A film and training operator flies its own fleet of small first-person-view quadcopters and pays for every repair. It needs a 5 inch freestyle craft whose video unit (camera and transmitter) comes off by hand, so that one expensive unit can serve several craft in a day. Crashes are routine. Pilots fly in dry weather over grass, gravel and concrete, and flip at up to 1,000 degrees a second. Repairs are done at the field from a small box of spares.

The craft should be mid-priced. The maker is a small model-aircraft workshop. It has no carbon-fibre sheet, and can pay only for a few small, simple moulds.

The craft must take what the fleet already owns:
- six-cell battery, 22.2 V, up to 85 × 45 × 45 mm, XT60 plug, 25 mm strap
- three-blade propellers, 130 mm across, 5 mm bore, hub 6.5 mm high
- camera 19 to 20 mm wide, two M2 screws a side, 16 mm apart
- video transmitter up to 33.5 × 33.5 × 13 mm, M2 on a 25.5 mm square
- positioning module 18 × 18 mm, facing the sky

| Target or limit | Value |
|---|---|
| Yearly volume | 400 |
| Length and width, propellers off | at most 250 mm each |
| Mass without battery and video unit | at most 500 g |
| Payload on deck, battery included | 0.42 kg |
| Thrust at full load | at least 5 times the weight |
| Hard landing on any two feet | 50 g, nothing broken |
| Video unit off or on, wiring included | under 5 s, no tools |
| Camera tilt | at least 10 to 30 degrees |
| Replacing one broken corner of the frame | at most 10 screws touched, no soldering |

# The design

**What the flying asks for**

I allow 460 g for the craft, 420 g for the payload and some 40 g for the video unit: 0.92 kg, or 9.0 N. Five times that is 45 N, so each rotor must give 11.3 N.

A 50 g landing on two feet puts 0.92 × 490 / 2 = 225 N on each. Without the motors that stand on those feet, 0.83 kg remains, so each of the two arms carries about 200 N to the body. This case is far harder than flight.

**Keeping the blades off the nose**

The motors stand on a 232 mm diagonal. A square layout would put them 164 mm apart each way, and the blade tips would pass about 1 mm from the nose, which is 33 mm wide at that height. I spread them to 172 mm across and 156 mm along. The gap becomes 4.8 mm, and the blades still clear each other by 26 mm fore and aft.

The transmitter stands on edge. Lying flat it would need a nose of at least 33.5 + 2 × 1.6 = 36.7 mm before any latch is added. On edge it takes 13 mm and leaves room for a latch on each side.

**Arms that are replaced singly**

A one-piece frame has fewer joints, but one broken arm scraps it and means stripping the craft. I use four equal arms, 6 mm thick, clamped between a 3 mm bottom plate and a 3 mm middle plate. Two of them are turned over, so one spare fits every corner. Each has a hole for its outer clamp screw and an open slot for the inner one. With one screw out and the other loosened, the arm pulls outward.

Plates and arms are carbon laminate, bought in ready cut, since the workshop has no carbon sheet. At 14 N thrust the weakest section, at the outer clamp hole, sees 14 × 81.5 / 55.2 = 21 MPa, which is comfortable. In the hard landing the foot's sole pushes about 92 mm from that hole: 200 × 92 / 55.2 = about 330 MPa. Phenolic sheet, which the workshop could rout itself, breaks at roughly 100 to 135 MPa, so the arm would fail. Carbon laminate with half its fibres along the arm breaks at roughly 600 MPa when smooth, 1.8 times the load. The clamp hole is a notch that eats into this, so the arm isn't shown to hold: the laminate's open-hole strength has to be got from the supplier, and the 12.4 mm root widened if it falls short.

Carbon is also stiffer. With a modulus of about 50 GPa the tip moves 0.2 mm at full thrust. Phenolic, at 7 GPa, would let it move about 1.3 mm, which might disturb the flight control.

**A nose that leaves by hand**

Thumbscrews need no tool, but take several turns each. Sprung tongues printed into the nose would save pins and springs, but a tired tongue would scrap the whole shell. I choose two separate latches, each on a 1.5 mm pin with a steel spring. A 4 degree press moves the hook 2.7 mm, and its bite behind a shoulder in the aluminium front post is 1.5 mm. The pin stands ahead of the whole button, so a press anywhere on it releases the hook.

The nose slides on two rails with 45 degree lips. Soft camera pads and the spring contacts lift it into the lips, and two rubber bumpers, squeezed 0.4 mm, hold the hooks against their catches. So the loose fit that printing needs does not become rattle. Six spring contacts carry power and signals, with no plug to handle.

**Lift, current and bearings**

At 1,950 rpm/V the motor gives 4.9 mN·m an ampere, or 0.2 N·m at 40 A. At 30,000 rpm that is about 616 W on the shaft. If half of it reaches the air, a 130 mm disc gives (308² × 2 × 1.2 × 0.0132)^(1/3) = about 14 N.

I build the motor round a bought wound stator, so the bearings, the shaft and the bell with its magnets can be replaced separately. One M2 screw under the shaft, reached through the arm, holds the rotor in.

Flipping loads the bearings more than lift does. With a spinning inertia of about 6 × 10⁻⁶ kg·m², a 1,000 degree a second flip makes 6 × 10⁻⁶ × 3,142 × 17.5 = 0.33 N·m. The two 4 × 9 × 4 bearings sit 8 mm apart between centres, so each takes about 41 N, a fifth of its static rating of roughly 200 N.

One four-channel speed controller feeds all motors. Two 1.2 milliohm switches conduct in each motor's circuit: 4 × 40² × 0.0024 = 15 W at full throttle and 4 W at 20 A a motor, and half as much again when hot. There is no heat sink, so it relies on moving air and short bursts; its temperature between the shells is to be logged in climbs.

**Deck, tail and wiring**

The 2.5 mm top plate stands on two front posts and four round standoffs. Rubber grips and strap slots hold the battery. The controller boards sit on silicone grommets on a 30.5 mm square.

The battery plug faces up and back in the tail. Two 4.4 mm leads run from it to the speed controller, where a 1,000 µF capacitor lies across the pads. Three 2 mm wires run along each arm under a taped polycarbonate channel. The positioning module and the radio receiver sit in a cap behind the tail, the receiver 25 mm behind the plates and away from the battery leads.

**Making four hundred a year**

- Carbon plates and arms come ready cut, with outline corners of 1.5 mm radius.
- Shells, rails, latches and tail are sintered PA12. Their undercuts and hollows would need costly moulds, and 400 sets would not repay them.
- Feet and camera pads are moulded TPU. They are small, and 1,600 feet a year justify two simple moulds; the pads need two more. They need draft, 1.5 degrees on the feet.
- Posts, chin bar and camera cage are milled from 7075 aluminium; standoffs and motor bodies are turned from it. The cage's hollow corners have a 3.2 mm radius for the cutter.
- Motor shafts are stainless steel 420, hardened, tempered and ground.

**Assembly and field repair**

Posts, chin and rails go on the bottom plate first. Then come the arms, middle plate, motors with feet, boards, tail, top plate and side shells. The nose is built aside and clicks in, and the propellers go on last.

To change an arm, take out four motor screws and one clamp screw, loosen the other clamp screw and peel off the wire cover. The motor stays on its wires.

**Against the brief**

- Volume and price: the processes suit 400 a year; the bought carbon parts cost more than routed phenolic; not costed.
- Length and width: met, 219 × 202 mm.
- Mass: about 460 g by estimate; to be weighed.
- Payload of 0.42 kg: the deck takes the battery and strap, and the lift allows the mass; to be flown.
- Thrust: 4 × 14 / 9.0 = 6.2 times the weight by estimate; to be tested.
- Hard landing: not shown yet, at 330 of about 600 MPa before the hole's notch is counted; arms, plates and clamps are to be proved in two-foot drops before release.
- Video unit: no tools and no loose plug; the 5 s is to be timed.
- Camera tilt: met, 5 to 35 degrees.
- Fleet's parts: they fit, with 95 mm of deck for the battery, a 30 mm strap slot, 13.5 mm of M5 shaft for hub and nut, 20 mm between the camera pads, a 34.1 × 13.6 mm transmitter bay and an 18.4 mm module seat.
- Corner replacement: met, six screws and no soldering.

Some weak spots follow from my choices. The battery plug is rated at 60 A steadily, while a hard climb draws 80 A, so long climbs must be limited. The flight controller, which already reads the current, is set to ease them back to 60 A. The delay before it does so is still to be measured on a hot plug, before release. The motors are open to grit, and how their 0.2 mm air gap stands gravel is still to be tried. The nylon tail cap is stiff and may crack in a backward fall, and its two screws are reached only with the side shells, top plate and upper tail off. Before release they must move to where a driver reaches them from outside.

design.py (build123d, millimetres) builds the pieces and their assembly, and ends with product, the parts list, where each made piece names the folder of its shop programs. Its other words: bodies: what moves as one, the first standing still; joins: how the copies of a body hold; joints: a tree, each at 0 in the pose drawn; after: joints that move first; holds_by: the pair that keeps a setting, or hand, or load; stops: copies that meet at the end of a range; springs: their two ends; cables: drawn only; order: each copy with the way it comes from, and how far; show: about six seconds of the product at work; comes_out: pulls right out; yearly: how many are made in a year; spec: the ratings, loads, sizes and flows of such a product; drives: what moves each axis; tools: tool points with their payload; balances: it walks, flies, swims or balances. Part 1 of 3:

FILE: design.py
"""Five inch FPV freestyle quadcopter with a quick-release nose, base version (no video unit, no battery).

The nose points to -Y and +X is the craft's left. Half outlines are given for +X and mirrored.
"""
import math

from build123d import *


# ---------------------------------------------------------------- layout
DIAGONAL = 232
MOTOR_X = 86
MOTOR_Y = math.sqrt((DIAGONAL / 2) ** 2 - MOTOR_X**2)
ARM_ANGLE = 45
BOTTOM_T, ARM_T, MIDDLE_T, TOP_T = 3, 6, 3, 2.5
BOTTOM_Z = 5
ARM_Z = BOTTOM_Z + BOTTOM_T
MIDDLE_Z = ARM_Z + ARM_T
DECK_Z = MIDDLE_Z + MIDDLE_T
TOP_Z = 39
ROOF_Z = TOP_Z + TOP_T
LEAN, LEAN_Z, LEAN_Y = 0.45, 30, -35.5  # posts, creases and seams lean back by this slope; the posts' face passes through Y, Z
CORNERS = {"front left": (1, -1), "front right": (-1, -1), "rear right": (-1, 1), "rear left": (1, 1)}
BLADE_ANGLES = {"front left": -1, "front right": 99, "rear right": 39, "rear left": 112}
SIDES = (1, -1)

# ---------------------------------------------------------------- screws
M2_CLEAR, M25_CLEAR, M3_CLEAR = 2.3, 2.8, 3.2
M2_HEAD_BORE, WASHER_T = 4.4, 0.3
M3_SINK = 6.8
PRESS_NUT_HOLE, PRESS_NUT_H = 4.2, 1.5
INSERT_M2 = (3, 3)

# ---------------------------------------------------------------- plates and arms (U along the arm from the motor's axis, V across)
PLATE_R = 1.5
ARM_ROOT_W, ARM_NECK_W = 12.4, 10.4
ARM_SCREWS_U = (-81.5, -101)  # one hole and one open slot
TAB_U = -75
WAIST_X = 22.4
ARM_NECK_U = -18
ARM_HEAD = [(-12, 6.2), (-7, 10.2), (7.6, 10.2), (14, -3.4), (8, -10.2), (-7, -10.2), (-12, -6.2)]
ARM_EYE_R = 4.6
MOTOR_PCD = 16  # 16 x 16 motor pattern: four M3, opposite holes 16 apart
STACK_PITCH, STACK_Y = 30.5, 1.5  # 30.5 x 30.5 board pattern, placed so that the boards lift out between posts and standoffs
FRONT_SCREW, MID_SCREW, REAR_SCREW = (12, -27.5), (16, 31.3), (11, 63.7)
TRAY_X, TRAY_Y, TAIL_Y = 15, -99.5, 70
BOTTOM_FRONT = [(13, TRAY_Y), (TRAY_X - 0.1, -97.5), (TRAY_X - 0.1, -27)]
BOTTOM_REAR = [(18.5, 26), (18.5, 50), (15.8, TAIL_Y)]
TRAY_VENT = [(4, -88), (8, -84), (8, -72), (4, -68)]
BELLY_HOLES_Y, BELLY_HOLE_D = (8, 20), 4
MIDDLE_FRONT = [(6, -20), (9, -22), (18, -22)]
MIDDLE_REAR = [(21.5, 25), (19.5, 28), (19.5, 35.3), (12.5, 35.3), (8, 28)]
MIDDLE_VENT_D = 12
TOP_EDGE = [(6.3, -26.8), (8.7, -31.6), (15.9, -31.6), (16.7, -20.5), (16.7, 17.5), (21, 22.8), (20, 33.3), (15.3, 37.2), (15.3, 53.2), (16.9, 54.9), (15.7, 68.3)]
EDGE_BREAK = 0.25
TOP_WINDOW = [(0, 29.7), (5, 35.7), (5, 52), (0, 57.8)]
STANDOFF_D, STANDOFF_TAPPED, STANDOFF_DRILLED = 5, 7, 8.5
GRIP_EDGE = [(12.3, -22.5), (14, -21.5), (14.2, -15), (12.5, -12.5), (12.6, 2.4), (7.5, 8.2), (7.2, 22.8), (10, 25.2), (10, 29.3), (7.6, 29.4),
             (2.4, 23.5), (2.3, 5.8), (9.2, -0.6), (9.3, -19.3)]
GRIP_T, GRIP_PIT, GRIP_PIT_DEPTH, GRIP_PITCH, GRIP_RIM = 1.5, 1.1, 0.5, 2.4, 0.5

# ---------------------------------------------------------------- motor 2207.5 (heights from its seat on the arm)
BASE_T, BASE_HUB_D, BASE_LOBE_D = 3.5, 14, 6
COLUMN_D, COLUMN_H, COLUMN_BORE = 11, 15, 7.8
STATOR_SEAT_D, COLUMN_FLAT = 12.4, 5.2  # the flat turns the stator's leads toward the arm
LEAD_IN = 0.3
BEARING_D, BEARING_OD, BEARING_W = 4, 9, 4  # 684 ZZ
BEARING_ZS, BEARING_PRESS = (3, COLUMN_H - BEARING_W), 0.01
STATOR_D, STATOR_H, STATOR_Z, STATOR_TEETH = 22, 7.5, 7, 12
YOKE_D, TOOTH_W, SHOE_T, SLOT_W = 13.4, 1.7, 0.7, 1.3
COIL_W, COIL_OVER = 3.5, 1.3
AIR_GAP, MAGNET_T, MAGNET_H, MAGNET_ANGLE, MAGNETS = 0.2, 1.2, 7.5, 20, 14
RING_ID = STATOR_D + 2 * (AIR_GAP + MAGNET_T)
RING_OD, RING_H = 27.4, 7.5  # 1.3 of steel behind the magnets carries their flux at 1.7 T
MAGNET_Z, MAGNET_BEVEL = STATOR_Z + (STATOR_H - MAGNET_H) / 2, 0.25
COMB_D, COMB_GAP_ANGLE, COMB_GAP_RADII = 22.8, 21, (9.8, 13.55)  # teeth in the bell space the magnets, and the floor between them sets their height
BELL_D, BELL_Z, BELL_ROOF, BELL_RIM, BELL_TOP = 29, 6, 16.3, 17.5, 19
BELL_CHAMFER, BELL_SEAT_D = 0.9, 14
SPOKES, SPOKE_W, VENT_RADII, VENT_R, VENT_Z = 6, 2.2, (7.2, 12.4), 1.3, 16
SHAFT_D, SHAFT_TOP = 5, 32.5  # M5 propeller shaft
BELL_BORE, SHAFT_PRESS, SHAFT_FLOAT = 5.5, 0.03, 0.1
SHAFT_END = BEARING_ZS[0] - SHAFT_FLOAT
COLLAR_D, SHOULDER_D, SHOULDER_H = 7, 5.4, 0.4
SHAFT_EYE_D, SHAFT_EYE_DEPTH = 2, 5
SHAFT_THREAD_L, SHAFT_TAPPED, SHAFT_DRILLED = 9.5, 5.5, 6.5

# ---------------------------------------------------------------- propeller 5.1 x 3.7 inch, three blades, for an M5 shaft
PROPELLER_D, HUB_D, HUB_H, HUB_BORE, BLADES = 129.5, 13, 6.5, 5.1, 3
HUB_POCKET_R, HUB_POCKET_W, HUB_POCKET_ANGLE, HUB_POCKET_DEPTH = 4.7, 1.3, 36, 2.5
# radius, leading edge (across, height), trailing edge (across, height), thickness
BLADE_ROWS = [(4, 4.2, 4.7, -4.2, 1.7, 3.9), (9, 4.6, 5.9, -4.4, 1.3, 2.9), (16, 6.0, 6.9, -5.4, 1.2, 2.1), (25, 6.8, 7.2, -7.0, 1.3, 1.7),
              (35, 6.2, 7.0, -8.2, 1.4, 1.4), (45, 4.0, 6.3, -8.6, 2.0, 1.2), (54, 0.8, 5.3, -8.0, 2.7, 1.0), (61, -3.0, 4.2, -7.7, 3.0, 0.7),
              (65, -6, 3.5, -7.6, 3.1, 0.5)]
TRAILING_EDGE, BLADE_CAMBER, BLADE_POINTS, ROOT_R = 0.3, 0.035, 8, 0.8

# ---------------------------------------------------------------- foot (its toe turns toward +V, the nose or the tail) and wire cover
FOOT_H, FOOT_RIM_Z, INSTEP_Z, FOOT_SEAT_Z = 16, 13.6, 4.2, 7
FOOT_WAIST = [(-10.5, 8.9), (-7.4, 11.4), (7, 11.4), (14.2, 8.4), (18.4, -1.4), (9, -11.4), (-7.4, -11.4), (-10.5, -8.9)]
FOOT_CROWN = [(-10.9, 9.7), (-7.8, 12.1), (7.4, 12.1), (19, 8.2), (21.4, 0.8), (9.4, -12.1), (-7.8, -12.1), (-10.9, -9.7)]
SKID_SOLE = [(1.3, 7.8), (7, 8), (12.4, 7.8), (17.4, -1), (7.5, -1.6)]
SKID_TOP = [(-0.5, FOOT_WAIST[2][1]), *FOOT_WAIST[2:5], (6.3, -2)]
FOOT_RIM = [(-12, FOOT_RIM_Z), (7.5, FOOT_RIM_Z), (12, FOOT_H), (12, FOOT_H + 1), (-12, FOOT_H + 1)]
FOOT_HEAD_BORE, FOOT_EYE_D, FOOT_PLAY = 6.2, 6, 0.1
TOE_WINDOW, TOE_WINDOW_AT, TOE_ANGLE = [(3.4, 1.8), (2.3, 8)], (12.5, 2.1), 25
DRAFT = 1.5
MOUTH_LEAN = 4  # the pocket's mouth leans toward the root, where the mould's halves shut on each other
COVER_U, COVER_L, COVER_W, COVER_H, COVER_WALL, COVER_BEVEL = -68.5, 43, 8.8, 4.3, 1, 0.6
WIRE_D, WIRE_PITCH = 2, 2.1

# ---------------------------------------------------------------- front posts, tray and chin
POST_X, POST_T, FOOT_TOP = 9, 6, 16.5
POST_BACK = [(-25, TOP_Z), (-25, 29.2), (-31.5, 17), (-31.5, ARM_Z), (-56, ARM_Z), (-56, FOOT_TOP)]
POST_FEET_Y = (-46.7, -35.3)
POST_TAPPED, POST_DRILLED = 6.4, 7.3
SHELL_SCREWS = [(-30.9, 34.4), (-40.9, 14.5)]
RAIL_SCREWS = [(-52.7, 13.2), (-87.5, 13.2)]
NOTCH_Z, NOTCH_H, NOTCH_DEPTH = 27, 6.4, 1.7
CATCH_Y, CATCH_L, CATCH_DEPTH, CATCH_R = -33.6, 4.5, 3.6, 1.3
RAIL_X, RAIL_TOP, LIP_X, LIP_Z = 18.5, 20.5, 13.4, 18
# The lips' undersides slope at 45 degrees and centre the nose
RAIL_SECTION = [(TRAY_X, 6.5), (17.5, 6.5), (RAIL_X, 7.5), (RAIL_X, 16.3), (17, RAIL_TOP), (LIP_X, RAIL_TOP), (LIP_X, LIP_Z + TRAY_X - LIP_X), (TRAY_X, LIP_Z)]
RAIL_MOUTH = [(LIP_X, -92), (15.4, -95.5), (LIP_X, -95.5)]  # lead-in
RAIL_SIDE = [(-98.5, 6), (-93.5, 17), (-95.3, 21), (-46.5, 21), (-46.5, 13), (-49.5, 6)]
RAIL_MOUNT = (-58.9, 14.5)
BAR_EDGE = [(TRAY_X, TRAY_Y), (TRAY_X, -84.3), (10, -84.3), (10, -93)]
BAR_SCREW = (6.2, -96.2)
CHIN_SCREW, CHIN_TAPPED, CHIN_DRILLED = (12.2, 13.2), 4.6, 5.6
CHIN_PLAN = [(8, -105.5), (15, -103.3), (19.5, -100), (19.5, -94), (TRAY_X + 0.1, -94), (TRAY_X + 0.1, TRAY_Y)]
CHIN_FRONT = [(0, 13), (2, 13), (5, 17), (TRAY_X + 0.1, 17), (16.5, 20.3), (19.5, 20.3), (19.5, 11), (15, 6.5), (0, 6.5)]
CHIN_SIDE = [(-106, 21), (-106, 12), (-102, 6), (-98.7, 6), (-93.7, 17), (-95.5, 21)]
CHIN_FACET = [(5, -105.5, 11.2), (5, -102.3, 6.5), (19.5, -100, 13)]

# ---------------------------------------------------------------- side shells: sections lean like the posts
SHELL_LEVELS = (8, 24, 32.5, 35, 42)
# Y of the section, outer X at each level, inner X at each level
SHELL_ROWS = [(-39, (16.4, 17.3, 17.3, 16.4, 16.4), (15, 15, 15, 15, 15)),
              (-35, (16.6, 17.6, 17.4, 16.8, 16.8), (15, 15, 15, 15, 15)),
              (-27, (18.6, 19.9, 20, 19.5, 17.4), (15, 15, 15, 15, 15)),
              (-20.5, (20.8, 22.3, 22.5, 21.7, 17.8), (19.3, 20.7, 20.5, 19.5, 16)),
              (-15, (22.6, 23.2, 23.3, 22.4, 18), (20.8, 21.2, 21, 19.8, 16)),
              (10.5, (22.6, 23.2, 23.3, 22.4, 18), (20.8, 21.2, 21, 19.8, 16)),
              (17.5, (21, 22.8, 23.2, 23, 22.3), (19.2, 20.8, 21, 21, 19.5)),
              (49, (17.8, 18.9, 19.2, 19, 18.4), (16.2, 17, 17, 17, 16)),
              (66, (16.3, 16.9, 17, 16.9, 16.4), (15.3, 15.3, 15.3, 15.3, 15))]
# Strap slots: the front one passes 30 x 3, the rear one 16 x 1.5
SHELL_EDGE = [(-30.2, ROOF_Z), (-20.5, ROOF_Z), (-17.9, 35.3), (16.2, 35.3), (18.2, ROOF_Z), (35, ROOF_Z), (36.6, 36.7), (49, 36.7), (53.2, 37.3), (54.5, 38.7),
              (54.5, ROOF_Z), (68, ROOF_Z), (68, 32), (59.7, 29), (59.2, 24.6), (51.2, 19), (30, 17.7), (28.9, 21.2), (14.7, 21.2), (13.3, DECK_Z + 0.1), (-13.5, DECK_Z + 0.1),
              (-15.5, 21.2), (-27.5, 21.2), (-30, 13), (-38, 11), (-46, 11), (-46, 13), (-42.5, 20.7), (-37.7, 30.4), (-35.2, 30.4)]
SHELL_BAND = [(-38.5, 30.2), (-20.5, 29), (6.4, 29), (6.8, 27), (5.5, 25.2), (-29, 25.2), (-32.4, 18.9), (-43.2, 20.8)]
BAND_H, PANEL_H = 0.7, 0.35
SHELL_PANEL = [(-33, 40.8), (-22.1, 37.9), (-18.8, 32.4), (-20.5, 28.5), (-33, 28.5)]
SLOT_BEVEL = {19: [(-20.6, 43), (-17.8, 35.4), (16.1, 35.4), (18.6, 43)], 23.6: [(-22, 43), (-18.4, 33.6), (18, 33.6), (24.2, 43)]}
LUG_INNER_X, LUG_Z = 15.8, 19.5
BAND_GROOVE = [(-31, 28.2), (-20.8, 27.7), (-8.3, 27.7), (-8.5, 26.4), (-30, 26.6)]
RIB_FIELD = [(-37.4, 28.9), (-33.2, 28.6), (-30.3, 25.4), (-32.9, 20.1), (-40.7, 21.6)]
RIB_AT, RIB_ANGLE, RIB_PITCH, RIB_W, RIBS = (-35.6, 24.7), -50, 1.7, 0.9, 5
GILL_YS, GILL_W, GILL_TOP, GILL_H, GILL_DEPTH = (32.3, 40, 48), 3.8, 29.5, 7.3, 0.8
STANDOFF_PLAY, GILL_WALL = 0.25, 0.8  # the first gill is shallower where the middle standoff lies behind it
ESC_PLAY = 0.8  # relief inside the shell, in which the speed controller floats on its grommets
SHELL_SEAT_X = 16.3
SCREW_POCKET = {SHELL_SEAT_X: [(-35, 37.9), (-29.3, 36.6), (-28.3, 34), (-29.4, 31.4), (-38, 30.7)], 21: [(-35, 39.6), (-25.6, 37.6), (-24.6, 35.2), (-28.6, 29.4), (-38, 29.9)]}
TAIL_SCREW, TAIL_EAR_X = (57.6, 34.6), 14.8
TAIL_EAR = [(53.5, 38.5), (53.5, 31), (59, 29.3), (67.8, 32.2), (67.8, 38.5)]
USB_WINDOW = [(-2, 27), (12.5, 27), (14.5, 36), (0, 36)]  # passes a USB-C plug, 12.35 x 6.5

# ---------------------------------------------------------------- nose
NOSE_Z, TONGUE_X, NECK_X, SILL_Z = 17.2, 14.7, 13.1, 20.8
NOSE_GAP = 0.4
NOSE_KEEL = [(TONGUE_X, NOSE_Z), (TONGUE_X, LIP_Z + TRAY_X - TONGUE_X), (NECK_X, LIP_Z + TRAY_X - NECK_X), (NECK_X, SILL_Z)]
TONGUE_LEAD, SILL_LEAD = [(15, -47), (12.9, -43.4), (12.9, -38), (15, -38)], [(-44, SILL_Z), (-39, SILL_Z), (-39, 22.3)]
BUMPER_AT, BUMPER_D, BUMPER_H, BUMPER_SQUEEZE = (10.8, 19.6), 4, 3, 0.4  # on the posts' faces, they keep the hooks against their catches
DOCK_X, DOCK_END, DOCK_WINDOW = 8.5, -27.3, (5.5, -36.5)  # carries the nose board between the posts, behind the transmitter
DOCK_SIDE = [(-48.5, NOSE_Z), (DOCK_END, NOSE_Z), (DOCK_END, 19.8), (-39, 24), (-48.5, 24)]
NOSE_SECTION = [(15.5, SILL_Z), (15.5, 38.8), (8.8, 52.3)]
NOSE_ROOM = [(11.5, 19), (11.5, 22.4), (13.9, 22.4), (13.9, 38.4), (7.7, 50.9)]
NOSE_FRONT_Y = -75
NOSE_BACK = [(-32.2, 39), (-37.7, 52.3)]
NOSE_WALL = 1.6
HOOD_SECTION = [(16.5, SILL_Z), (16.5, 41), (9.2, 55.5)]
HOOD_EDGE = [(-86.5, 50), (-77, 55.3), (-74, 54.3), (-50.7, 38), (-55, 36), (-56, SILL_Z), (-81, SILL_Z), (-79.8, 23.3), (-74.3, 32), (-78.5, 39.7)]
HOOD_HOLLOW = {15.5: [(-40, 37.4), (-58, 36.7), (-66.7, 30.8), (-72.5, 20), (-40, 20)], 16.6: [(-40, 41), (-61, 41), (-71.5, 33), (-77, 20), (-40, 20)]}
NOSE_WINDOW = [(5.5, -70), (5.5, -61.5), (6.6, -60.5), (6.6, -51.5), (5.5, -50.5), (5.5, -41)]
BACK_PANEL, BACK_PANEL_DEPTH, BACK_FACET = [(3.7, 41.8), (5.7, 54)], 0.5, [(8.5, 0), (16, -0.8), (16, 0)]
# A transmitter of up to 33.5 x 33.5 x 13, M2 on 25.5, stands on edge; it goes in through the floor
VTX_Y, VTX_Z, VTX_PITCH, VTX_BAY, VTX_WAY, VTX_HEAD_BORE = -68.5, 46.7, 25.5, 13.6, 34.1, 4.1
CRADLE_T, CRADLE_END = 2, -48.5
AERIAL_AT, AERIAL_D, AERIAL_SPLAY, AERIAL_SLIT = (12.6, -58.5, 45.3), 3, 35, 0.7
AERIAL_DISH_D, AERIAL_DISH_DEPTH = 9, 0.5
# the cage's own frame: Y up its face, Z out of it; outlines are (height, depth)
CAGE_AT, CAGE_TILT = (0, -107.5, 20), 22
CAGE_W, CAGE_BACK = 24.6, 17.5
CAGE_BROW, CAGE_PEAK = (34, 0), (44.5, 14.5)
CAGE_HOLLOWS = [(32, CAGE_BACK), (5.5, 7)]
CAGE_SIDE = [(0, 0), CAGE_BROW, CAGE_PEAK, (44.5, CAGE_BACK), CAGE_HOLLOWS[0], (26, 24), (7, 24), (5.5, 20), CAGE_HOLLOWS[1], (0, 7)]
CAGE_R = 3.2
ROOF_CHAMFER, JAW_CHAMFER = 5.3, 4
CAGE_SHOULDER, SHOULDER_DEPTH = [(12.3, 32.2), (8, 44.5)], 8  # relief under the hood
LENS_WINDOW = [(7, 2.4), (10.1, 5.5), (10.1, 28), (6.2, 31.9)]  # for cameras 19 to 20 wide
ROOF_WINDOW_W, ROOF_WINDOW_DEPTHS, ROOF_WINDOW_R = 11, (2.6, 14), 2.1
CHEEK_WINDOW, CHEEK_R = [(7.6, 9.5), (14, 6.5), (28.4, 6.5), (28.4, 16), (23, 20.5), (7.6, 20.5)], 2.2
CAGE_SCREW = (3.2, 38)
PAD_INNER_X, PAD_X, PAD_BLOCK_X = 10, 14, 15.4  # a 20 mm camera fits between the pads
PAD_SQUEEZE, PAD_LEAD = 0.3, 0.6  # all round, in the cage's window
PAD_SOLE = [(-93, 21.5), (-91, RAIL_TOP - 0.2), (-89.8, RAIL_TOP - 0.2), (-86.5, 21.5)]  # rides up on the rail and lifts the nose into the lips
PAD_EDGE = [(-98.5, 46.5), (-95, 51), (-87.6, 50), (-79.2, 39.7), (-75, 32), (-80.4, 23.4), (-81.6, 21), (-101, 21), (-97.5, 31), (-101, 41.5)]
PAD_SECTION = [(PAD_INNER_X, 20), (PAD_BLOCK_X, 20), (PAD_BLOCK_X, 45), (PAD_X, 46.5), (PAD_INNER_X, 51.5)]
PAD_BLOCK = [(-96.5, 30), (-84, 32.3), (-86.5, 21), (-100, 21)]
PAD_RIBS = [[(-101, 41.5), (-99.7, 42.7), (-95, 34.8), (-82, 34.8), (-82.5, 33.4), (-96, 33.2)], [(-82, 34.8), (-80.5, 33), (-84, 21), (-85.3, 21)]]
PAD_DIMPLE = [(-97.3, 44.5), (-92.5, 44), (-94.3, 40.5)]
CAMERA_AXIS, CAMERA_PITCH, CAMERA_TILTS = (-88.4, 31.2), 16, (5, 35)  # for a camera with two M2 screws a side, 16 apart
SLOT_DISH_W, SLOT_DISH_DEPTH = 5.5, 0.4
LATCH_PIVOT, LATCH_Z, LATCH_SWING = (11.4, -72.5), (25, 33.8), 4  # the pin stands ahead of the whole button
LATCH_X, NOSE_WALL_X, FLANK_X = 12.5, NOSE_ROOM[2][0], NOSE_SECTION[0][0]
LATCH_HUB_D, LEVER_X, LEVER_END = 4.4, 11.2, -58
LATCH_SIDE = [(-66.5, 27), (-63.5, LATCH_Z[1]), (-40.4, LATCH_Z[1]), (-44.3, LATCH_Z[0]), (-65, LATCH_Z[0])]
BUTTON_H, THUMB_X = 0.9, 17.7
THUMB_FOOT = [*LATCH_SIDE[:2], (-53.3, LATCH_Z[1]), (-56.9, LATCH_Z[0]), LATCH_SIDE[-1]]
THUMB_TOP = [(-62.9, 26.2), (-60, 33.2), (-56.2, 33.2), (-59.2, 25.5), (-62.5, 25.5)]
HOOK_ARM = [(LATCH_X, -47.5), (13.5, -47.5), (13.5, -41.5), (10.6, -38), (10.6, CATCH_Y), (7.9, CATCH_Y), (7.9, -37.6), (9, -38.6), (9, -41.5)]  # keeps out of the transmitter's bay
HOOK_BARB = [(7.9, CATCH_Y), (12.2, CATCH_Y), (12.2, -33.1), (10.5, -30.2), (9.7, -29.7), (7.9, -29.7)]
HOOK_ARM_H, HOOK_H = 4.3, 3.6
LUG_Y, LUG_H = (-47.5, -44), 1.7  # lugs that rest behind the nose's wall
BUTTON_STOP_X, BUTTON_STOP_Z = VTX_BAY / 2, 24.7  # block on the nose's floor
LATCH_PIN_D, LATCH_PIN_L, LATCH_PLAY = 1.5, 16, 0.25
SPRING_AT, SPRING_D, SPRING_WIRE, SPRING_L, SPRING_FREE = (7.8, -51.5, 29.4), 3.8, 0.45, 6.2, 8.8  # 5 N fitted: 3.5 N at the button's tail, 9 N at its pad
SPRING_SEAT_D, SPRING_PASSED_L = SPRING_D + 0.6, 4  # a groove in the lever passes over the squeezed spring as the latch goes in

# ---------------------------------------------------------------- tail
TAIL_SEAM_Z, SEAM_W = 25, 0.4
TAIL_PLAN = [(18.6, 50), (15.9, TAIL_Y), (14.2, 79), (11.3, 85)]
TAIL_BACK = [(84.5, 40), (79, 17)]
TAIL_LOW_SIDE = [(50.5, ARM_Z), (50.5, 15), (60.2, 21.7), (60.4, TAIL_SEAM_Z), (85, TAIL_SEAM_Z), (85, 17), (71.3, 17), (TAIL_Y, ARM_Z)]
TAIL_TRIANGLES = [[(53.3, 11.8), (53.3, 14), (60, 18), (63.3, 17.5)], [(55.4, 9.8), (67.8, 16.8), (67, 9.8)]]
TAIL_CHANNEL_W, TAIL_CHANNEL_END = 13.6, 77
CLIP_SIDE, CLIP_W = [(TAIL_Y + 0.1, BOTTOM_Z), (80, BOTTOM_Z), (82.2, 10), (78.5, 13.5), (69, 13.5), (69, ARM_Z), (TAIL_Y + 0.1, ARM_Z)], 26
CLIP_EYE, CLIP_EYE_D, CLIP_SLIT = (76.2, 8.3), 2.2, [(75.8, 8.3), (76.4, 10.3), (72.8, 13.8), (74, 13.8), (77.3, 10.6), (76.7, 8.3)]
TAIL_SLOPE, PLUG_AT = 15.5, (0, 79.3, 41.4)
TAIL_HIGH_SIDE = [(60.4, TAIL_SEAM_Z), (60.4, 27.5), (54, 31.3), (54, TOP_Z), (68.5, TOP_Z), (68.5, ROOF_Z + 0.1), (70.5, 45), (86, 45), (86, TAIL_SEAM_Z)]
TAIL_BROW = [(63.5, 42.5), (76, 44), (76, 46), (63.5, 46)]
TAIL_SHOULDER = [(11, 46), (17, 40), (17, 46)]
TAIL_LIP_PLAN = [(4.6, 63.5), (9, 68.5), (9, 71)]
TAIL_RIM, TAIL_RIM_H = [(60.4, 25.8), (60.4, 29), (68, 32), (68, 42), (72, 42), (71.6, 29.9), (62, 25.8)], 0.6
PLUG_W, PLUG_T, PLUG_H, PLUG_PINS, PLUG_CORNER = 15.8, 8.2, 12, 7.2, 3.4  # XT60E1-M panel plug
PLUG_FLANGE_L, PLUG_FLANGE_W, PLUG_FLANGE_T, PLUG_FLANGE_DROP = 26, 6, 3, 4.2  # the flange has its own M2.5 nuts and lies under the housing's roof
PLUG_SCREWS, PLUG_HEAD_BORE, PLUG_HEAD_DROP = 20.4, 5, 2.4
CAP_SIDE = [(79, 18.5), (79, 42), (111.5, 42), (111.5, 32.4), (110.2, 24.4), (90, 21.5), (84.5, 18)]
CAP_PLAN = [(11.3, 79), (11.3, 90), (10.5, 111.5)]
CAP_FACET, CAP_FACET_DEPTH = [(11.5, 5.4), (5.5, 11.9), (9.6, 11.9), (11.5, 13.8)], 5.5  # on the top face; it runs out to a point on the flank
CAP_CHINES = {78: [(6.5, 16), (12, 16), (12, 21)], 112: [(4.5, 22), (12, 22), (12, 32)]}
CAP_SCREW = (4, 22)
LEAD_RISE, LEAD_W, LEAD_H = 5, 5.6, 3.8  # way over the screws for two leads with four-way JST SH plugs
CAP_VENT = [(7.2, 8.3), (4.8, 10.7)]
GPS_W, GPS_H, GPS_ALONG, GPS_DROP, GPS_R = 18, 4.5, 22.3, 1, 1  # seat for an 18 x 18 positioning module
GPS_LIP = [(-4.2, 9.3), (-3.2, 7.8), (3.2, 7.8), (4.2, 9.3)]
CAP_SLOT = (12, 1.5, 29)

# ---------------------------------------------------------------- electronics
BOARD_T, SMALL_BOARD_T = 1.6, 1.0
GROMMET_H, GROMMET_D, GROMMET_HOLE = 6.6, 5.2, 4
EVEN_FLANGE = (GROMMET_H - BOARD_T) / 2
LONG_FLANGE = 3.4  # under the flight controller: it keeps the video socket clear of the speed controller's parts
ESC_Z = DECK_Z + PRESS_NUT_H + EVEN_FLANGE
FC_Z = DECK_Z + PRESS_NUT_H + GROMMET_H + LONG_FLANGE
ESC_SIZE, FC_SIZE, BOARD_R = (38.5, 52), (38.5, 38.5), 2.5
PHASE_X, PHASE_YS = 17.3, (22.2, 8.7, 2.9)
BATTERY_PAD, BATTERY_HOLE, CAPACITOR_PAD = (3.4, 21.5), 3.3, (3.4, 24.8)
USB_Y, PORT_X = 4.5, 5
CAPACITOR_D, CAPACITOR_L, CAPACITOR_Y = 10, 20, 33
RECEIVER_SIZE, RECEIVER_ALONG = (11, 11, 3), GPS_ALONG + 2  # back to back with the positioning module, 25 behind the plates
VOLTS = 22.2
STACK_LINES = ("VBAT", "GND", "CURRENT", "TELEMETRY", "MOTOR1", "MOTOR2", "MOTOR3", "MOTOR4")
VIDEO_LINES = ("+9V", "GND", "VIDEO_TX", "VIDEO_RX", "SIGNAL_GND", "CONTROL")
CONTACT_Y, CONTACT_PITCH, CONTACTS = -33, 2, len(VIDEO_LINES)
TRAY_BOARD_SIZE, TRAY_BOARD_Y, TRAY_BOARD_SCREWS_Y = (16, 33.4), -46.3, (-59.5, -42.5)
SPACER_H = 5
TRAY_BOARD_Z = ARM_Z + SPACER_H
NOSE_BOARD_SIZE = (14, 10.4)
NOSE_BOARD_Y = DOCK_END - NOSE_BOARD_SIZE[1] / 2


# ================================================================ sketch helpers
def outline(plane, points, radius=0):
    """A polygon on a plane, with all corners rounded if a radius is given."""
    with BuildSketch(plane) as sketch:
        with BuildLine():
            Polyline(*points, close=True)
        make_face()
        if radius:
            fillet(sketch.vertices(), radius)
    return sketch.sketch


def plan(points, z=0, radius=0):
    """(X, Y) at height z; extrudes toward +Z."""
    return outline(Plane.XY.offset(z), points, radius)


def side(points, x=0, radius=0):
    """(Y, Z) at x; extrudes toward +X."""
    return outline(Plane.YZ.offset(x), points, radius)


def front(points, y=0, radius=0):
    """(X, Z) at y; extrudes toward -Y."""
    return outline(Plane.XZ.offset(-y), points, radius)


def discs(plane, centres, diameter):
    with BuildSketch(plane) as sketch:
        with Locations(*centres):
            Circle(diameter / 2)
    return sketch.sketch


def whole(half):
    """A half outline and its mirror image in the first coordinate."""
    return [*half, *((-a, b) for a, b in reversed(half) if a)]


def pairs(*points):
    return [(s * a, b) for a, b in points for s in SIDES]


def box(a0, a1, b0, b1):
    return [(a0, b0), (a1, b0), (a1, b1), (a0, b1)]


def leaning(y, z):
    """Y at height z of a leaning line that passes y at the reference height."""
    return y + LEAN * (z - LEAN_Z)


def on_arm(u, v, sx=1, sy=1):
    """X, Y of a point given along and across the arm in that corner."""
    c, s = math.cos(math.radians(ARM_ANGLE)), math.sin(math.radians(ARM_ANGLE))
    return sx * (MOTOR_X + u * c - v * s), sy * (MOTOR_Y + u * s + v * c)


def to_arm(x, y):
    c, s = math.cos(math.radians(ARM_ANGLE)), math.sin(math.radians(ARM_ANGLE))
    return (x - MOTOR_X) * c + (y - MOTOR_Y) * s, (y - MOTOR_Y) * c - (x - MOTOR_X) * s


def mirrored(piece, about=Plane.YZ):
    with BuildPart() as other:
        add(mirror(piece, about=about, mode=Mode.PRIVATE))
    return other.part


WAIST_Y = on_arm(0, -ARM_ROOT_W / 2)[1] - (on_arm(0, -ARM_ROOT_W / 2)[0] - WAIST_X) * math.tan(math.radians(ARM_ANGLE))
ARM_TAB = [(WAIST_X, WAIST_Y), on_arm(TAB_U, -ARM_ROOT_W / 2), on_arm(TAB_U, ARM_ROOT_W / 2), on_arm(TAB_U - 8, ARM_ROOT_W / 2)]
ARM_TABS = [*((x, -y) for x, y in reversed(ARM_TAB)), *ARM_TAB]
ARM_SCREWS = [on_arm(u, 0, *corner) for corner in CORNERS.values() for u in ARM_SCREWS_U]
STACK_HOLES = [(sx * STACK_PITCH / 2, sy * STACK_PITCH / 2) for sx, sy in CORNERS.values()]
STACK_SCREWS = [(x, y + STACK_Y) for x, y in STACK_HOLES]
MOTOR_SCREWS = [(sx * MOTOR_PCD / math.sqrt(8), sy * MOTOR_PCD / math.sqrt(8)) for sx, sy in CORNERS.values()]
POST_SCREWS = pairs(*((FRONT_SCREW[0], y) for y in POST_FEET_Y))
TOP_SCREWS = pairs(FRONT_SCREW, MID_SCREW, REAR_SCREW)
TRAY_BOARD_SCREWS = [(0, y) for y in TRAY_BOARD_SCREWS_Y]
CAGE_PLACE = Location(CAGE_AT, (90 - CAGE_TILT, 0, 0))
POST_FACE = Plane(Location((0, leaning(LEAN_Y, BUMPER_AT[1]), BUMPER_AT[1]), (90 - math.degrees(math.atan(LEAN)), 0, 0)))
BUMPER_SEAT = POST_FACE.offset(BUMPER_H - BUMPER_SQUEEZE)
TAIL_FACE = Plane(Location(PLUG_AT, (-TAIL_SLOPE, 0, 0)))
TAIL_BACK_ANGLE = math.degrees(math.atan2(TAIL_BACK[0][0] - TAIL_BACK[1][0], TAIL_BACK[0][1] - TAIL_BACK[1][1]))
TAIL_BACK_FACE = Plane(Location((0, TAIL_BACK[1][0] + (CAP_SCREW[1] - TAIL_BACK[1][1]) * math.tan(math.radians(TAIL_BACK_ANGLE)), CAP_SCREW[1]), (90 - TAIL_BACK_ANGLE, 0, 0)))


# ================================================================ frame
def make_bottom_plate():
    with BuildPart() as plate:
        extrude(plan(whole([*BOTTOM_FRONT, *ARM_TABS, *BOTTOM_REAR]), radius=PLATE_R), BOTTOM_T)
        extrude(plan(whole(TRAY_VENT), radius=PLATE_R), BOTTOM_T, mode=Mode.SUBTRACT)
        with Locations(*ARM_SCREWS, *POST_SCREWS, *pairs(BAR_SCREW, REAR_SCREW)):
            Hole(M3_CLEAR / 2)
        with Locations(*TRAY_BOARD_SCREWS):
            Hole(M2_CLEAR / 2)
        with Locations(*((0, y) for y in BELLY_HOLES_Y)):
            Hole(BELLY_HOLE_D / 2)
    return plate.part


def make_middle_plate():
    with BuildPart() as plate:
        extrude(plan(whole([*MIDDLE_FRONT, *ARM_TABS, *MIDDLE_REAR]), radius=PLATE_R), MIDDLE_T)
        Hole(MIDDLE_VENT_D / 2)
        with Locations(*ARM_SCREWS):
            Hole(PRESS_NUT_HOLE / 2)
        with Locations(*pairs(MID_SCREW)):
            Hole(M3_CLEAR / 2)
        with Locations(*(Location((x, y, 0), (180, 0, 0)) for x, y in STACK_SCREWS)):
            CounterSinkHole(PRESS_NUT_HOLE / 2, M3_SINK / 2, counter_sink_angle=90)
    return plate.part


def make_top_plate():
    with BuildPart() as plate:
        extrude(plan(whole(TOP_EDGE), radius=PLATE_R), TOP_T)
        extrude(plan(whole(TOP_WINDOW), radius=PLATE_R), TOP_T, mode=Mode.SUBTRACT)
        chamfer(plate.edges().group_by(Axis.Z)[-1], EDGE_BREAK)
        with Locations(*((x, y, TOP_T) for x, y in TOP_SCREWS)):
            CounterSinkHole(M3_CLEAR / 2, M3_SINK / 2, counter_sink_angle=90)
    return plate.part


def make_arm():
    """One arm for all corners: two are turned over. Front and rear arms butt on a mitre."""
    mitre, waist = to_arm(WAIST_X, 0.05), to_arm(WAIST_X, WAIST_Y)
    root_u = sum(mitre)
    slot_l = ARM_SCREWS_U[1] - root_u + M3_CLEAR
    edge = [(root_u, 0), (root_u, ARM_ROOT_W / 2), (TAB_U, ARM_ROOT_W / 2), (ARM_NECK_U, ARM_NECK_W / 2), *ARM_HEAD, (ARM_NECK_U, -ARM_NECK_W / 2),
            (TAB_U, -ARM_ROOT_W / 2), waist, mitre]
    with BuildPart() as arm:
        with BuildSketch() as blank:
            add(plan(edge))
            with Locations((ARM_SCREWS_U[1] - slot_l / 2, 0)):
                SlotCenterToCenter(slot_l, M3_CLEAR, mode=Mode.SUBTRACT)
            fillet(blank.vertices().filter_by(lambda p: p.X > TAB_U + 1 or abs(p.Y) > M3_CLEAR and p.X < TAB_U - 1), PLATE_R)
        extrude(amount=ARM_T / 2, both=True)
        with BuildSketch() as eye:
            RegularPolygon(ARM_EYE_R, 3, rotation=180)
            fillet(eye.vertices(), PLATE_R)
        extrude(amount=ARM_T / 2, both=True, mode=Mode.SUBTRACT)
        with Locations(*MOTOR_SCREWS, (ARM_SCREWS_U[0], 0)):
            Hole(M3_CLEAR / 2)
    return arm.part


def standoff(length):
    with BuildPart() as post:
        Cylinder(STANDOFF_D / 2, length, align=(Align.CENTER, Align.CENTER, Align.MIN))
        chamfer(post.edges().filter_by(GeomType.CIRCLE), 0.2)
        with Locations(Location((0, 0, 0), (180, 0, 0)), (0, 0, length)):
            Hole(1.5, STANDOFF_TAPPED)
            Hole(1.25, STANDOFF_DRILLED)
    return post.part


def make_middle_standoff():
    return standoff(TOP_Z - DECK_Z)


def make_rear_standoff():
    return standoff(TOP_Z - ARM_Z)


def post_edge():
    return [(leaning(LEAN_Y, FOOT_TOP), FOOT_TOP), (leaning(LEAN_Y, TOP_Z), TOP_Z), *POST_BACK]


def hook_way():
    return side(box(CATCH_Y - 8, CATCH_Y + CATCH_L, NOTCH_Z - NOTCH_H / 2, NOTCH_Z + NOTCH_H / 2), POST_X, CATCH_R)


def hook_catch():
    return side(box(CATCH_Y, CATCH_Y + CATCH_L, NOTCH_Z - NOTCH_H / 2, NOTCH_Z + NOTCH_H / 2), POST_X, CATCH_R)


def make_front_post_left():
    """Leaning post: carries the top plate, stops the nose and holds the latch's hook."""
    with BuildPart() as post:
        extrude(side(post_edge(), POST_X), POST_T)
        fillet(post.edges().filter_by(Axis.X).filter_by(lambda e: FOOT_TOP - 1 < e.center().Z < TOP_Z - 1 and e.center().Y > -50), 2.2)
        extrude(hook_way(), NOTCH_DEPTH, mode=Mode.SUBTRACT)
        extrude(hook_catch(), CATCH_DEPTH, mode=Mode.SUBTRACT)
        extrude(discs(Plane.YZ.offset(POST_X), [*SHELL_SCREWS, RAIL_SCREWS[0]], 2), POST_T, mode=Mode.SUBTRACT)
        with Locations((*FRONT_SCREW, TOP_Z), Location((FRONT_SCREW[0], POST_FEET_Y[1], ARM_Z), (180, 0, 0))):
            Hole(1.5, POST_TAPPED)
            Hole(1.25, POST_DRILLED)
        with Locations((FRONT_SCREW[0], POST_FEET_Y[0], FOOT_TOP)):
            Hole(1.5, FOOT_TOP - ARM_Z)
    return post.part


def make_front_post_right():
    return mirrored(make_front_post_left())


def make_chin_bar():
    with BuildPart() as bar:
        extrude(plan(whole(BAR_EDGE), ARM_Z), FOOT_TOP - ARM_Z)
        fillet(bar.edges().filter_by(Axis.Z).filter_by(lambda e: abs(e.center().Y - BAR_EDGE[-1][1]) < 0.1), 2.2)
        with Locations(*pairs(BAR_SCREW)):
            Hole(1.5)
        extrude(discs(Plane.YZ, [RAIL_SCREWS[1]], 2), TRAY_X, both=True, mode=Mode.SUBTRACT)
        extrude(discs(Plane.XZ.offset(-TRAY_Y), pairs(CHIN_SCREW), 2), -CHIN_TAPPED, mode=Mode.SUBTRACT)
        extrude(discs(Plane.XZ.offset(-TRAY_Y), pairs(CHIN_SCREW), 1.6), -CHIN_DRILLED, mode=Mode.SUBTRACT)
    return bar.part


def make_chin_bumper():
    """Shields the chin bar and the tray's front edge."""
    with BuildPart() as chin:
        extrude(plan(whole(CHIN_PLAN), BOTTOM_Z), RAIL_TOP - BOTTOM_Z)
        extrude(front(whole(CHIN_FRONT), -90), 20, mode=Mode.INTERSECT)
        extrude(side(CHIN_SIDE), 20, both=True, mode=Mode.INTERSECT)
        for s in SIDES:
            a, b, c = (Vector(s * x, y, z) for x, y, z in CHIN_FACET)
            split(bisect_by=Plane(a, z_dir=s * (c - a).cross(b - a)), keep=Keep.TOP)
        extrude(discs(Plane.XZ.offset(-TRAY_Y), pairs(CHIN_SCREW), M2_CLEAR), 8, mode=Mode.SUBTRACT)
        extrude(discs(Plane.XZ.offset(1.3 - TRAY_Y), pairs(CHIN_SCREW), M2_HEAD_BORE), 8, mode=Mode.SUBTRACT)
    return chin.part


def make_tray_rail_left():
    with BuildPart() as rail:
        extrude(front(RAIL_SECTION, -45), 55)
        extrude(side(RAIL_SIDE), 20, mode=Mode.INTERSECT)
        extrude(plan(RAIL_MOUTH, FOOT_TOP), 5, dir=(0, 0, 1), mode=Mode.SUBTRACT)
        with Locations(*(Location((RAIL_X, y, z), (0, 90, 0)) for y, z in RAIL_SCREWS)):
            CounterBoreHole(M2_CLEAR / 2, M2_HEAD_BORE / 2, 2.2)
        extrude(discs(Plane.YZ, [RAIL_MOUNT], M2_CLEAR), 20, mode=Mode.SUBTRACT)
    return rail.part


def make_tray_rail_right():
    return mirrored(make_tray_rail_left())


def shell_skin(layer=None):
    """The shell's wall, or the layer between two heights over its outer face."""
    sections = []
    for y, outer, inner in SHELL_ROWS:
        if layer:
            inner, outer = ([x + height for x in outer] for height in layer)
        wall = [*zip(outer, SHELL_LEVELS), *reversed(list(zip(inner, SHELL_LEVELS)))]
        sections.append(Face(Wire.make_polygon([(x, leaning(y, z), z) for x, z in wall])))
    with BuildPart() as skin:
        loft(sections, ruled=True)
    return skin.part


def make_side_shell_left():
    with BuildPart() as band:
        add(shell_skin((-0.5, BAND_H)))
        extrude(side(SHELL_BAND, TRAY_X), 12, mode=Mode.INTERSECT)
        extrude(side(BAND_GROOVE, TRAY_X), 12, mode=Mode.SUBTRACT)
        with BuildSketch(Plane.YZ.offset(TRAY_X)):
            with Locations(Location(RIB_AT, RIB_ANGLE)):
                with GridLocations(1, RIB_PITCH, 1, RIBS):
                    Rectangle(14, RIB_W)
            add(plan(RIB_FIELD), mode=Mode.INTERSECT)
        extrude(amount=12, mode=Mode.SUBTRACT)
    with BuildPart() as panel:
        add(shell_skin((-0.5, PANEL_H)))
        extrude(side(SHELL_PANEL, TRAY_X), 12, mode=Mode.INTERSECT)
        extrude(side(RIB_FIELD, TRAY_X), 12, mode=Mode.SUBTRACT)
    with BuildPart() as gills:
        for y, height in zip(GILL_YS, (GILL_TOP - DECK_Z, GILL_H, GILL_H)):
            drop = min(LEAN * height, 3.6)
            extrude(side([(y, GILL_TOP), (y + GILL_W, GILL_TOP), (y + GILL_W - drop, GILL_TOP - height), (y - drop, GILL_TOP - height)], 17.5), 8)
        add(shell_skin((-GILL_DEPTH, 1)), mode=Mode.INTERSECT)
        extrude(discs(Plane.XY, [MID_SCREW], STANDOFF_D + 2 * (STANDOFF_PLAY + GILL_WALL)), TOP_Z, mode=Mode.SUBTRACT)
    with BuildPart() as shell:
        add(shell_skin())
        add([band.part, panel.part])
        add(gills.part, mode=Mode.SUBTRACT)
        extrude(side(TAIL_EAR, TAIL_EAR_X), 1.8)
        extrude(side(SHELL_EDGE, 10), 20, mode=Mode.INTERSECT)
        extrude(plan(whole([(x + 0.15, y) for x, y in TOP_EDGE]), TOP_Z - 0.15), TOP_T + 1, mode=Mode.SUBTRACT)
        extrude(discs(Plane.XY, [MID_SCREW], STANDOFF_D + 2 * STANDOFF_PLAY), TOP_Z, mode=Mode.SUBTRACT)
        with BuildSketch(Plane.XY.offset(ESC_Z - ESC_PLAY)):
            with Locations((0, STACK_Y)):
                RectangleRounded(*(size + 2 * ESC_PLAY for size in ESC_SIZE), BOARD_R + ESC_PLAY)
        extrude(amount=BOARD_T + 2 * ESC_PLAY, mode=Mode.SUBTRACT)
        for hollow in (SCREW_POCKET, SLOT_BEVEL):
            loft([side(points, x) for x, points in hollow.items()], ruled=True, mode=Mode.SUBTRACT)
        extrude(side([(-50, LUG_Z), *((leaning(LEAN_Y, z), z) for z in (LUG_Z, 31)), (-50, 31)]), LUG_INNER_X, mode=Mode.SUBTRACT)
        extrude(discs(Plane.YZ.offset(SHELL_SEAT_X), [*SHELL_SCREWS, TAIL_SCREW], M2_HEAD_BORE), 8, mode=Mode.SUBTRACT)
        extrude(discs(Plane.YZ, [*SHELL_SCREWS, TAIL_SCREW], M2_CLEAR), 20, mode=Mode.SUBTRACT)
    return shell.part


def make_side_shell_right():
    with BuildPart() as shell:
        add(mirrored(make_side_shell_left()))
        extrude(side(USB_WINDOW, -18), -8, mode=Mode.SUBTRACT)
    return shell.part


def make_grip_left():
    with BuildPart() as grip:
        extrude(plan(GRIP_EDGE), GRIP_T)
        with BuildSketch(Plane.XY.offset(GRIP_T), mode=Mode.PRIVATE) as diamonds:
            with Locations((1.3, -22.2), (1.3 + GRIP_PITCH / 2, -22.2 + GRIP_PITCH / 2)):
                with GridLocations(GRIP_PITCH, GRIP_PITCH, 6, 22, align=Align.MIN):
                    Rectangle(GRIP_PIT, GRIP_PIT, rotation=45)
            add(offset(plan(GRIP_EDGE), -GRIP_RIM, kind=Kind.INTERSECTION, mode=Mode.PRIVATE), mode=Mode.INTERSECT)
        extrude(diamonds.sketch.faces().filter_by(lambda pit: pit.area > GRIP_PIT**2 / 3), GRIP_PIT_DEPTH, dir=(0, 0, -1), mode=Mode.SUBTRACT)
    return grip.part


def make_grip_right():
    return mirrored(make_grip_left())


def foot_pocket():
    """The arm's head with its draft, open and flared toward the root."""
    depth = FOOT_H + 1 - ARM_Z
    with BuildPart() as pocket:
        for rise in (0, depth):
            draft, flare = (rise * math.tan(math.radians(angle)) for angle in (DRAFT, MOUTH_LEAN))
            with BuildSketch(Plane.XY.offset(ARM_Z + rise)):
                add(plan([(u - flare if u < 0 else u, v) for u, v in ARM_HEAD]))
                offset(amount=FOOT_PLAY + draft, kind=Kind.INTERSECTION)
        loft(ruled=True)
    return pocket.part


def toe_window(length=14):
    floor = Plane(Location(TOE_WINDOW_AT, TOE_ANGLE) * Plane.YZ.location)
    with BuildPart() as window:
        extrude(outline(floor, whole(TOE_WINDOW), 0.6), length, taper=-DRAFT)
    return window.part

def make_foot_right():
    """For the front right arm and the rear left one. Two opposite motor screws hold it; the heads of the other two pass it and clamp the motor hard on the arm."""
    held, passed = MOTOR_SCREWS[1::2], MOTOR_SCREWS[0::2]
    with BuildPart() as foot:
        loft([plan(FOOT_WAIST, INSTEP_Z), plan(FOOT_CROWN, FOOT_H)], ruled=True)
        loft([plan(SKID_SOLE), plan(SKID_TOP, INSTEP_Z)], ruled=True)
        extrude(front(FOOT_RIM), 15, both=True, mode=Mode.SUBTRACT)
        add(foot_pocket(), mode=Mode.SUBTRACT)
        add(toe_window(), mode=Mode.SUBTRACT)
        for screws, seat in ((held, FOOT_SEAT_Z), (passed, ARM_Z)):
            extrude(discs(Plane.XY.offset(seat), screws, FOOT_HEAD_BORE), seat, dir=(0, 0, -1), taper=-DRAFT, mode=Mode.SUBTRACT)
        extrude(discs(Plane.XY.offset(ARM_Z), [(0, 0)], FOOT_EYE_D), ARM_Z, dir=(0, 0, -1), taper=-DRAFT, mode=Mode.SUBTRACT)
        with Locations(*held):
            Hole(M3_CLEAR / 2)
    return foot.part


def make_foot_left():
    """For the front left arm and the rear right one."""
    return mirrored(make_foot_right(), Plane.XZ)


def cover_section():
    w, h, t, b = COVER_W / 2, COVER_H, COVER_WALL, COVER_BEVEL
    return whole([(w - b, h), (w, h - b), (w, 0), (w - t, 0), (w - t, h - t)])


def make_wire_cover():
    with BuildPart() as cover:
        extrude(side(cover_section()), COVER_L)
    return cover.part


# ================================================================ tail
def behind_tail():
    """Side outline of all that lies behind the tail housing's back face."""
    (y1, z1), (y0, z0) = TAIL_BACK
    return [(2 * y1 - y0, 2 * z1 - z0), (y0, z0), (120, z0), (120, 2 * z1 - z0)]


def tail_skin(inset=0.0):
    with BuildPart() as skin:
        extrude(plan(whole([(x - inset, y) for x, y in TAIL_PLAN]), ARM_Z), 40)
    return skin.part


def make_tail_base():
    """Stands over the rear standoffs. Its keyhole clip is for a receiver with a T antenna, and is empty on this version."""
    with BuildPart() as dents:
        for triangle in TAIL_TRIANGLES:
            extrude(side(triangle), 20, both=True)
        extrude(side(box(55, 90, TAIL_SEAM_Z - SEAM_W, TAIL_SEAM_Z)), 20, both=True)
        add(tail_skin(0.7), mode=Mode.SUBTRACT)
    with BuildPart() as base:
        add(tail_skin())
        extrude(side(TAIL_LOW_SIDE), 20, both=True, mode=Mode.INTERSECT)
        extrude(side(behind_tail()), 20, both=True, mode=Mode.SUBTRACT)
        add(dents.part, mode=Mode.SUBTRACT)
        extrude(side(CLIP_SIDE), CLIP_W / 2, both=True)
        extrude(side(CLIP_SLIT), 20, both=True, mode=Mode.SUBTRACT)
        extrude(discs(Plane.YZ, [CLIP_EYE], CLIP_EYE_D), 20, both=True, mode=Mode.SUBTRACT)
        channel = [(49, ARM_Z - 1), (68.5, ARM_Z - 1), (69.5, 18.5), (TAIL_CHANNEL_END, 18.5), (TAIL_CHANNEL_END + 2, TAIL_SEAM_Z + 1), (49, TAIL_SEAM_Z + 1)]
        extrude(side(channel), TAIL_CHANNEL_W / 2, both=True, mode=Mode.SUBTRACT)
        extrude(side([(52, ARM_Z), (52, 14.2), (59.5, 19.4), (59.5, ARM_Z)]), 15.5, both=True, mode=Mode.SUBTRACT)
        with Locations(*pairs(REAR_SCREW)):
            Hole(STANDOFF_D / 2 + 0.15)
        extrude(discs(TAIL_BACK_FACE, pairs((CAP_SCREW[0], 0)), M2_CLEAR), 4, both=True, mode=Mode.SUBTRACT)
        extrude(discs(TAIL_BACK_FACE.offset(1.5), pairs((CAP_SCREW[0], 0)), M2_HEAD_BORE), 4, mode=Mode.SUBTRACT)
    return base.part


def plug_section(play=0.0):
    with BuildSketch() as section:
        Rectangle(PLUG_W + 2 * play, PLUG_T + 2 * play)
        fillet(section.vertices().group_by(Axis.X)[0], PLUG_CORNER + play)
    return section.sketch


def make_tail_housing():
    """Holds the battery plug, which goes in from below; the top plate clamps it, and its ears take the shells' rear screws."""
    with BuildPart() as rim:
        add(tail_skin(-TAIL_RIM_H))
        extrude(side(TAIL_RIM), 20, both=True, mode=Mode.INTERSECT)
    shell_room = [(50, 27.3), (59.7, 27.3), (60.2, 28.6), (68.6, 31.6), (68.6, 42), (50, 42)]
    plug_screws = pairs((PLUG_SCREWS / 2, 0))
    with BuildPart() as housing:
        add([tail_skin(), rim.part])
        extrude(side(TAIL_HIGH_SIDE), 20, both=True, mode=Mode.INTERSECT)
        extrude(plan(whole(TAIL_LIP_PLAN), ROOF_Z + 0.1), 3)
        split(bisect_by=TAIL_FACE, keep=Keep.BOTTOM)
        for hollow in (TAIL_BROW, behind_tail()):
            extrude(side(hollow), 20, both=True, mode=Mode.SUBTRACT)
        for s in SIDES:
            extrude(front([(s * x, z) for x, z in TAIL_SHOULDER], 90), 22, mode=Mode.SUBTRACT)
            extrude(side(shell_room, s * TAIL_EAR_X), s * 6, mode=Mode.SUBTRACT)
            extrude(discs(Plane.YZ.offset(s * TAIL_EAR_X), [TAIL_SCREW], INSERT_M2[0]), -s * 4.5, mode=Mode.SUBTRACT)
        room = [(50, TAIL_SEAM_Z - 1), (TAIL_CHANNEL_END + 1.8, TAIL_SEAM_Z - 1), (TAIL_CHANNEL_END + 4, 33.3), (70, 37.3), (50, 37.3)]
        extrude(side(room), TAIL_CHANNEL_W / 2 + 0.5, both=True, mode=Mode.SUBTRACT)
        extrude(discs(Plane.XY, pairs(REAR_SCREW), STANDOFF_D + 0.3), TOP_Z, mode=Mode.SUBTRACT)
        with BuildSketch(TAIL_FACE):
            add(plug_section(0.15))
            SlotCenterToCenter(PLUG_SCREWS, M25_CLEAR)
        extrude(amount=-20, mode=Mode.SUBTRACT)
        with BuildSketch(TAIL_FACE.offset(-PLUG_FLANGE_DROP)):
            SlotOverall(PLUG_FLANGE_L + 0.3, PLUG_FLANGE_W + 0.3)
        extrude(amount=-16, mode=Mode.SUBTRACT)
        extrude(discs(TAIL_FACE, plug_screws, PLUG_HEAD_BORE), -PLUG_HEAD_DROP, mode=Mode.SUBTRACT)
        extrude(outline(TAIL_BACK_FACE, box(-LEAD_W / 2, LEAD_W / 2, 0, LEAD_RISE + LEAD_H / 2)), 4, both=True, mode=Mode.SUBTRACT)
    return housing.part


def make_tail_cap():
    """Seat of the positioning module and the receiver, which go in from below."""
    seat = TAIL_FACE.shift_origin(TAIL_FACE.from_local_coords((0, GPS_ALONG, 0)))
    with BuildPart() as cap:
        extrude(plan(whole(CAP_PLAN), 17), 25)
        extrude(side(CAP_SIDE), 15, both=True, mode=Mode.INTERSECT)
        extrude(side(behind_tail()), 15, both=True, mode=Mode.INTERSECT)
        split(bisect_by=TAIL_FACE, keep=Keep.BOTTOM)
        chamfer(cap.edges().filter_by(Axis.X).sort_by(Axis.Z)[-1], 2 * SEAM_W)
        for s in SIDES:
            loft([front([(s * x, z) for x, z in chine], y) for y, chine in CAP_CHINES.items()], ruled=True, mode=Mode.SUBTRACT)
            point = Vertex(TAIL_FACE.from_local_coords((s * CAP_FACET[0][0], CAP_FACET[1][1], -CAP_FACET_DEPTH)))
            loft([outline(TAIL_FACE, [(s * x, y) for x, y in CAP_FACET]), point], ruled=True, mode=Mode.SUBTRACT)
        with BuildSketch(seat):
            RectangleRounded(GPS_W - 0.6, GPS_W - 0.6, GPS_R)
            with PolarLocations(0, 4):
                add(plan(GPS_LIP), mode=Mode.SUBTRACT)
        extrude(amount=-GPS_DROP, mode=Mode.SUBTRACT)
        with BuildSketch(seat.offset(-GPS_DROP)):
            RectangleRounded(GPS_W + 0.4, GPS_W + 0.4, 0.6)
        extrude(amount=-20, mode=Mode.SUBTRACT)
        extrude(outline(TAIL_FACE, whole(CAP_VENT)), -1.2, mode=Mode.SUBTRACT)
        with BuildSketch(Plane.XZ.offset(-112)):
            with Locations((0, CAP_SLOT[2])):
                SlotOverall(*CAP_SLOT[:2])
        extrude(amount=5, mode=Mode.SUBTRACT)
        extrude(discs(TAIL_BACK_FACE, pairs((CAP_SCREW[0], 0)), INSERT_M2[0]), -4.5, mode=Mode.SUBTRACT)
        extrude(outline(TAIL_BACK_FACE, box(-LEAD_W / 2, LEAD_W / 2, LEAD_RISE - LEAD_H / 2, LEAD_RISE + LEAD_H / 2)), -10, mode=Mode.SUBTRACT)
    return cap.part


# ================================================================ nose
def cage_side(points, x=0, radius=0):
    return side([(h, -d) for h, d in points], x, radius)


def roof_plane():
    """Square to the cage's roof, at its brow: local Y points out of the roof."""
    return Plane((0, CAGE_BROW[0], 0), x_dir=(1, 0, 0), z_dir=(0, CAGE_BROW[0] - CAGE_PEAK[0], CAGE_PEAK[1]))


def roof_section(play=0.0, depth=60):
    w = CAGE_W / 2 + play
    return whole([(w - ROOF_CHAMFER - 4, 4 + play), (w, play - ROOF_CHAMFER), (w, -depth)])


def roof_window():
    near, far = ROOF_WINDOW_DEPTHS
    return front(box(-ROOF_WINDOW_W / 2, ROOF_WINDOW_W / 2, -far, -near), CAGE_PEAK[0] + 4, ROOF_WINDOW_R)


def cage_profile():
    """The cage's side outline, with its two hollow corners rounded for the cutter."""
    with BuildSketch(Plane.YZ) as profile:
        add(plan([(h, -d) for h, d in CAGE_SIDE]))
        fillet(profile.vertices().filter_by(lambda p: any(math.dist((p.X, -p.Y), corner) < 0.1 for corner in CAGE_HOLLOWS)), CAGE_R)
    return profile.sketch


def cage_shoulders(play=0.0):
    (x0, h0), (x1, h1) = CAGE_SHOULDER
    corner = [(2 * x0 - x1 + play, 2 * h0 - h1), (2 * x1 - x0 + play, 2 * h1 - h0), (2 * x0 - x1 + play, 2 * h1 - h0)]
    with BuildPart() as shoulders:
        for s in SIDES:
            extrude(plan([(s * x, h) for x, h in corner], -SHOULDER_DEPTH - play), 20, dir=(0, 0, -1))
    return shoulders.part


def make_camera_cage():
    w = CAGE_W / 2
    with BuildPart() as cage:
        extrude(cage_profile(), w, both=True)
        extrude(outline(roof_plane(), roof_section()), 60, both=True, mode=Mode.INTERSECT)
        for s in SIDES:
            extrude(plan([(s * (w - JAW_CHAMFER), 0), (s * w, 0), (s * w, JAW_CHAMFER)]), -30, mode=Mode.SUBTRACT)
        add(cage_shoulders(), mode=Mode.SUBTRACT)
        extrude(plan(whole(LENS_WINDOW), radius=CAGE_R), -30, mode=Mode.SUBTRACT)
        extrude(cage_side(CHEEK_WINDOW, radius=CHEEK_R), w, both=True, mode=Mode.SUBTRACT)
        extrude(roof_window(), 20, mode=Mode.SUBTRACT)
        extrude(discs(Plane.XY.offset(-CAGE_BACK), pairs(CAGE_SCREW), 2), CAGE_BACK - ROOF_WINDOW_DEPTHS[1] + 1, mode=Mode.SUBTRACT)
    return cage.part


def cage_room(play):
    """The way that the cage slides in, along its roof, in the craft's frame."""
    with BuildPart() as room:
        extrude(outline(roof_plane(), roof_section(play)), 60, both=True)
        extrude(cage_side([(-30, -20), (60, -20), (60, CAGE_BACK), (32.5, CAGE_BACK), (26.5, 24.6), (-30, 24.6)]), 20, both=True, mode=Mode.INTERSECT)
        add(cage_shoulders(play), mode=Mode.SUBTRACT)
    return room.part.moved(CAGE_PLACE)


def pad_seat():
    """All that lies behind the camera pad: the cage, and the nose's wall under it."""
    with BuildPart() as seat:
        add(cage_room(0))
        extrude(side(box(-90, -70, SILL_Z - 2, 40)), CAGE_W / 2)
    return seat.part
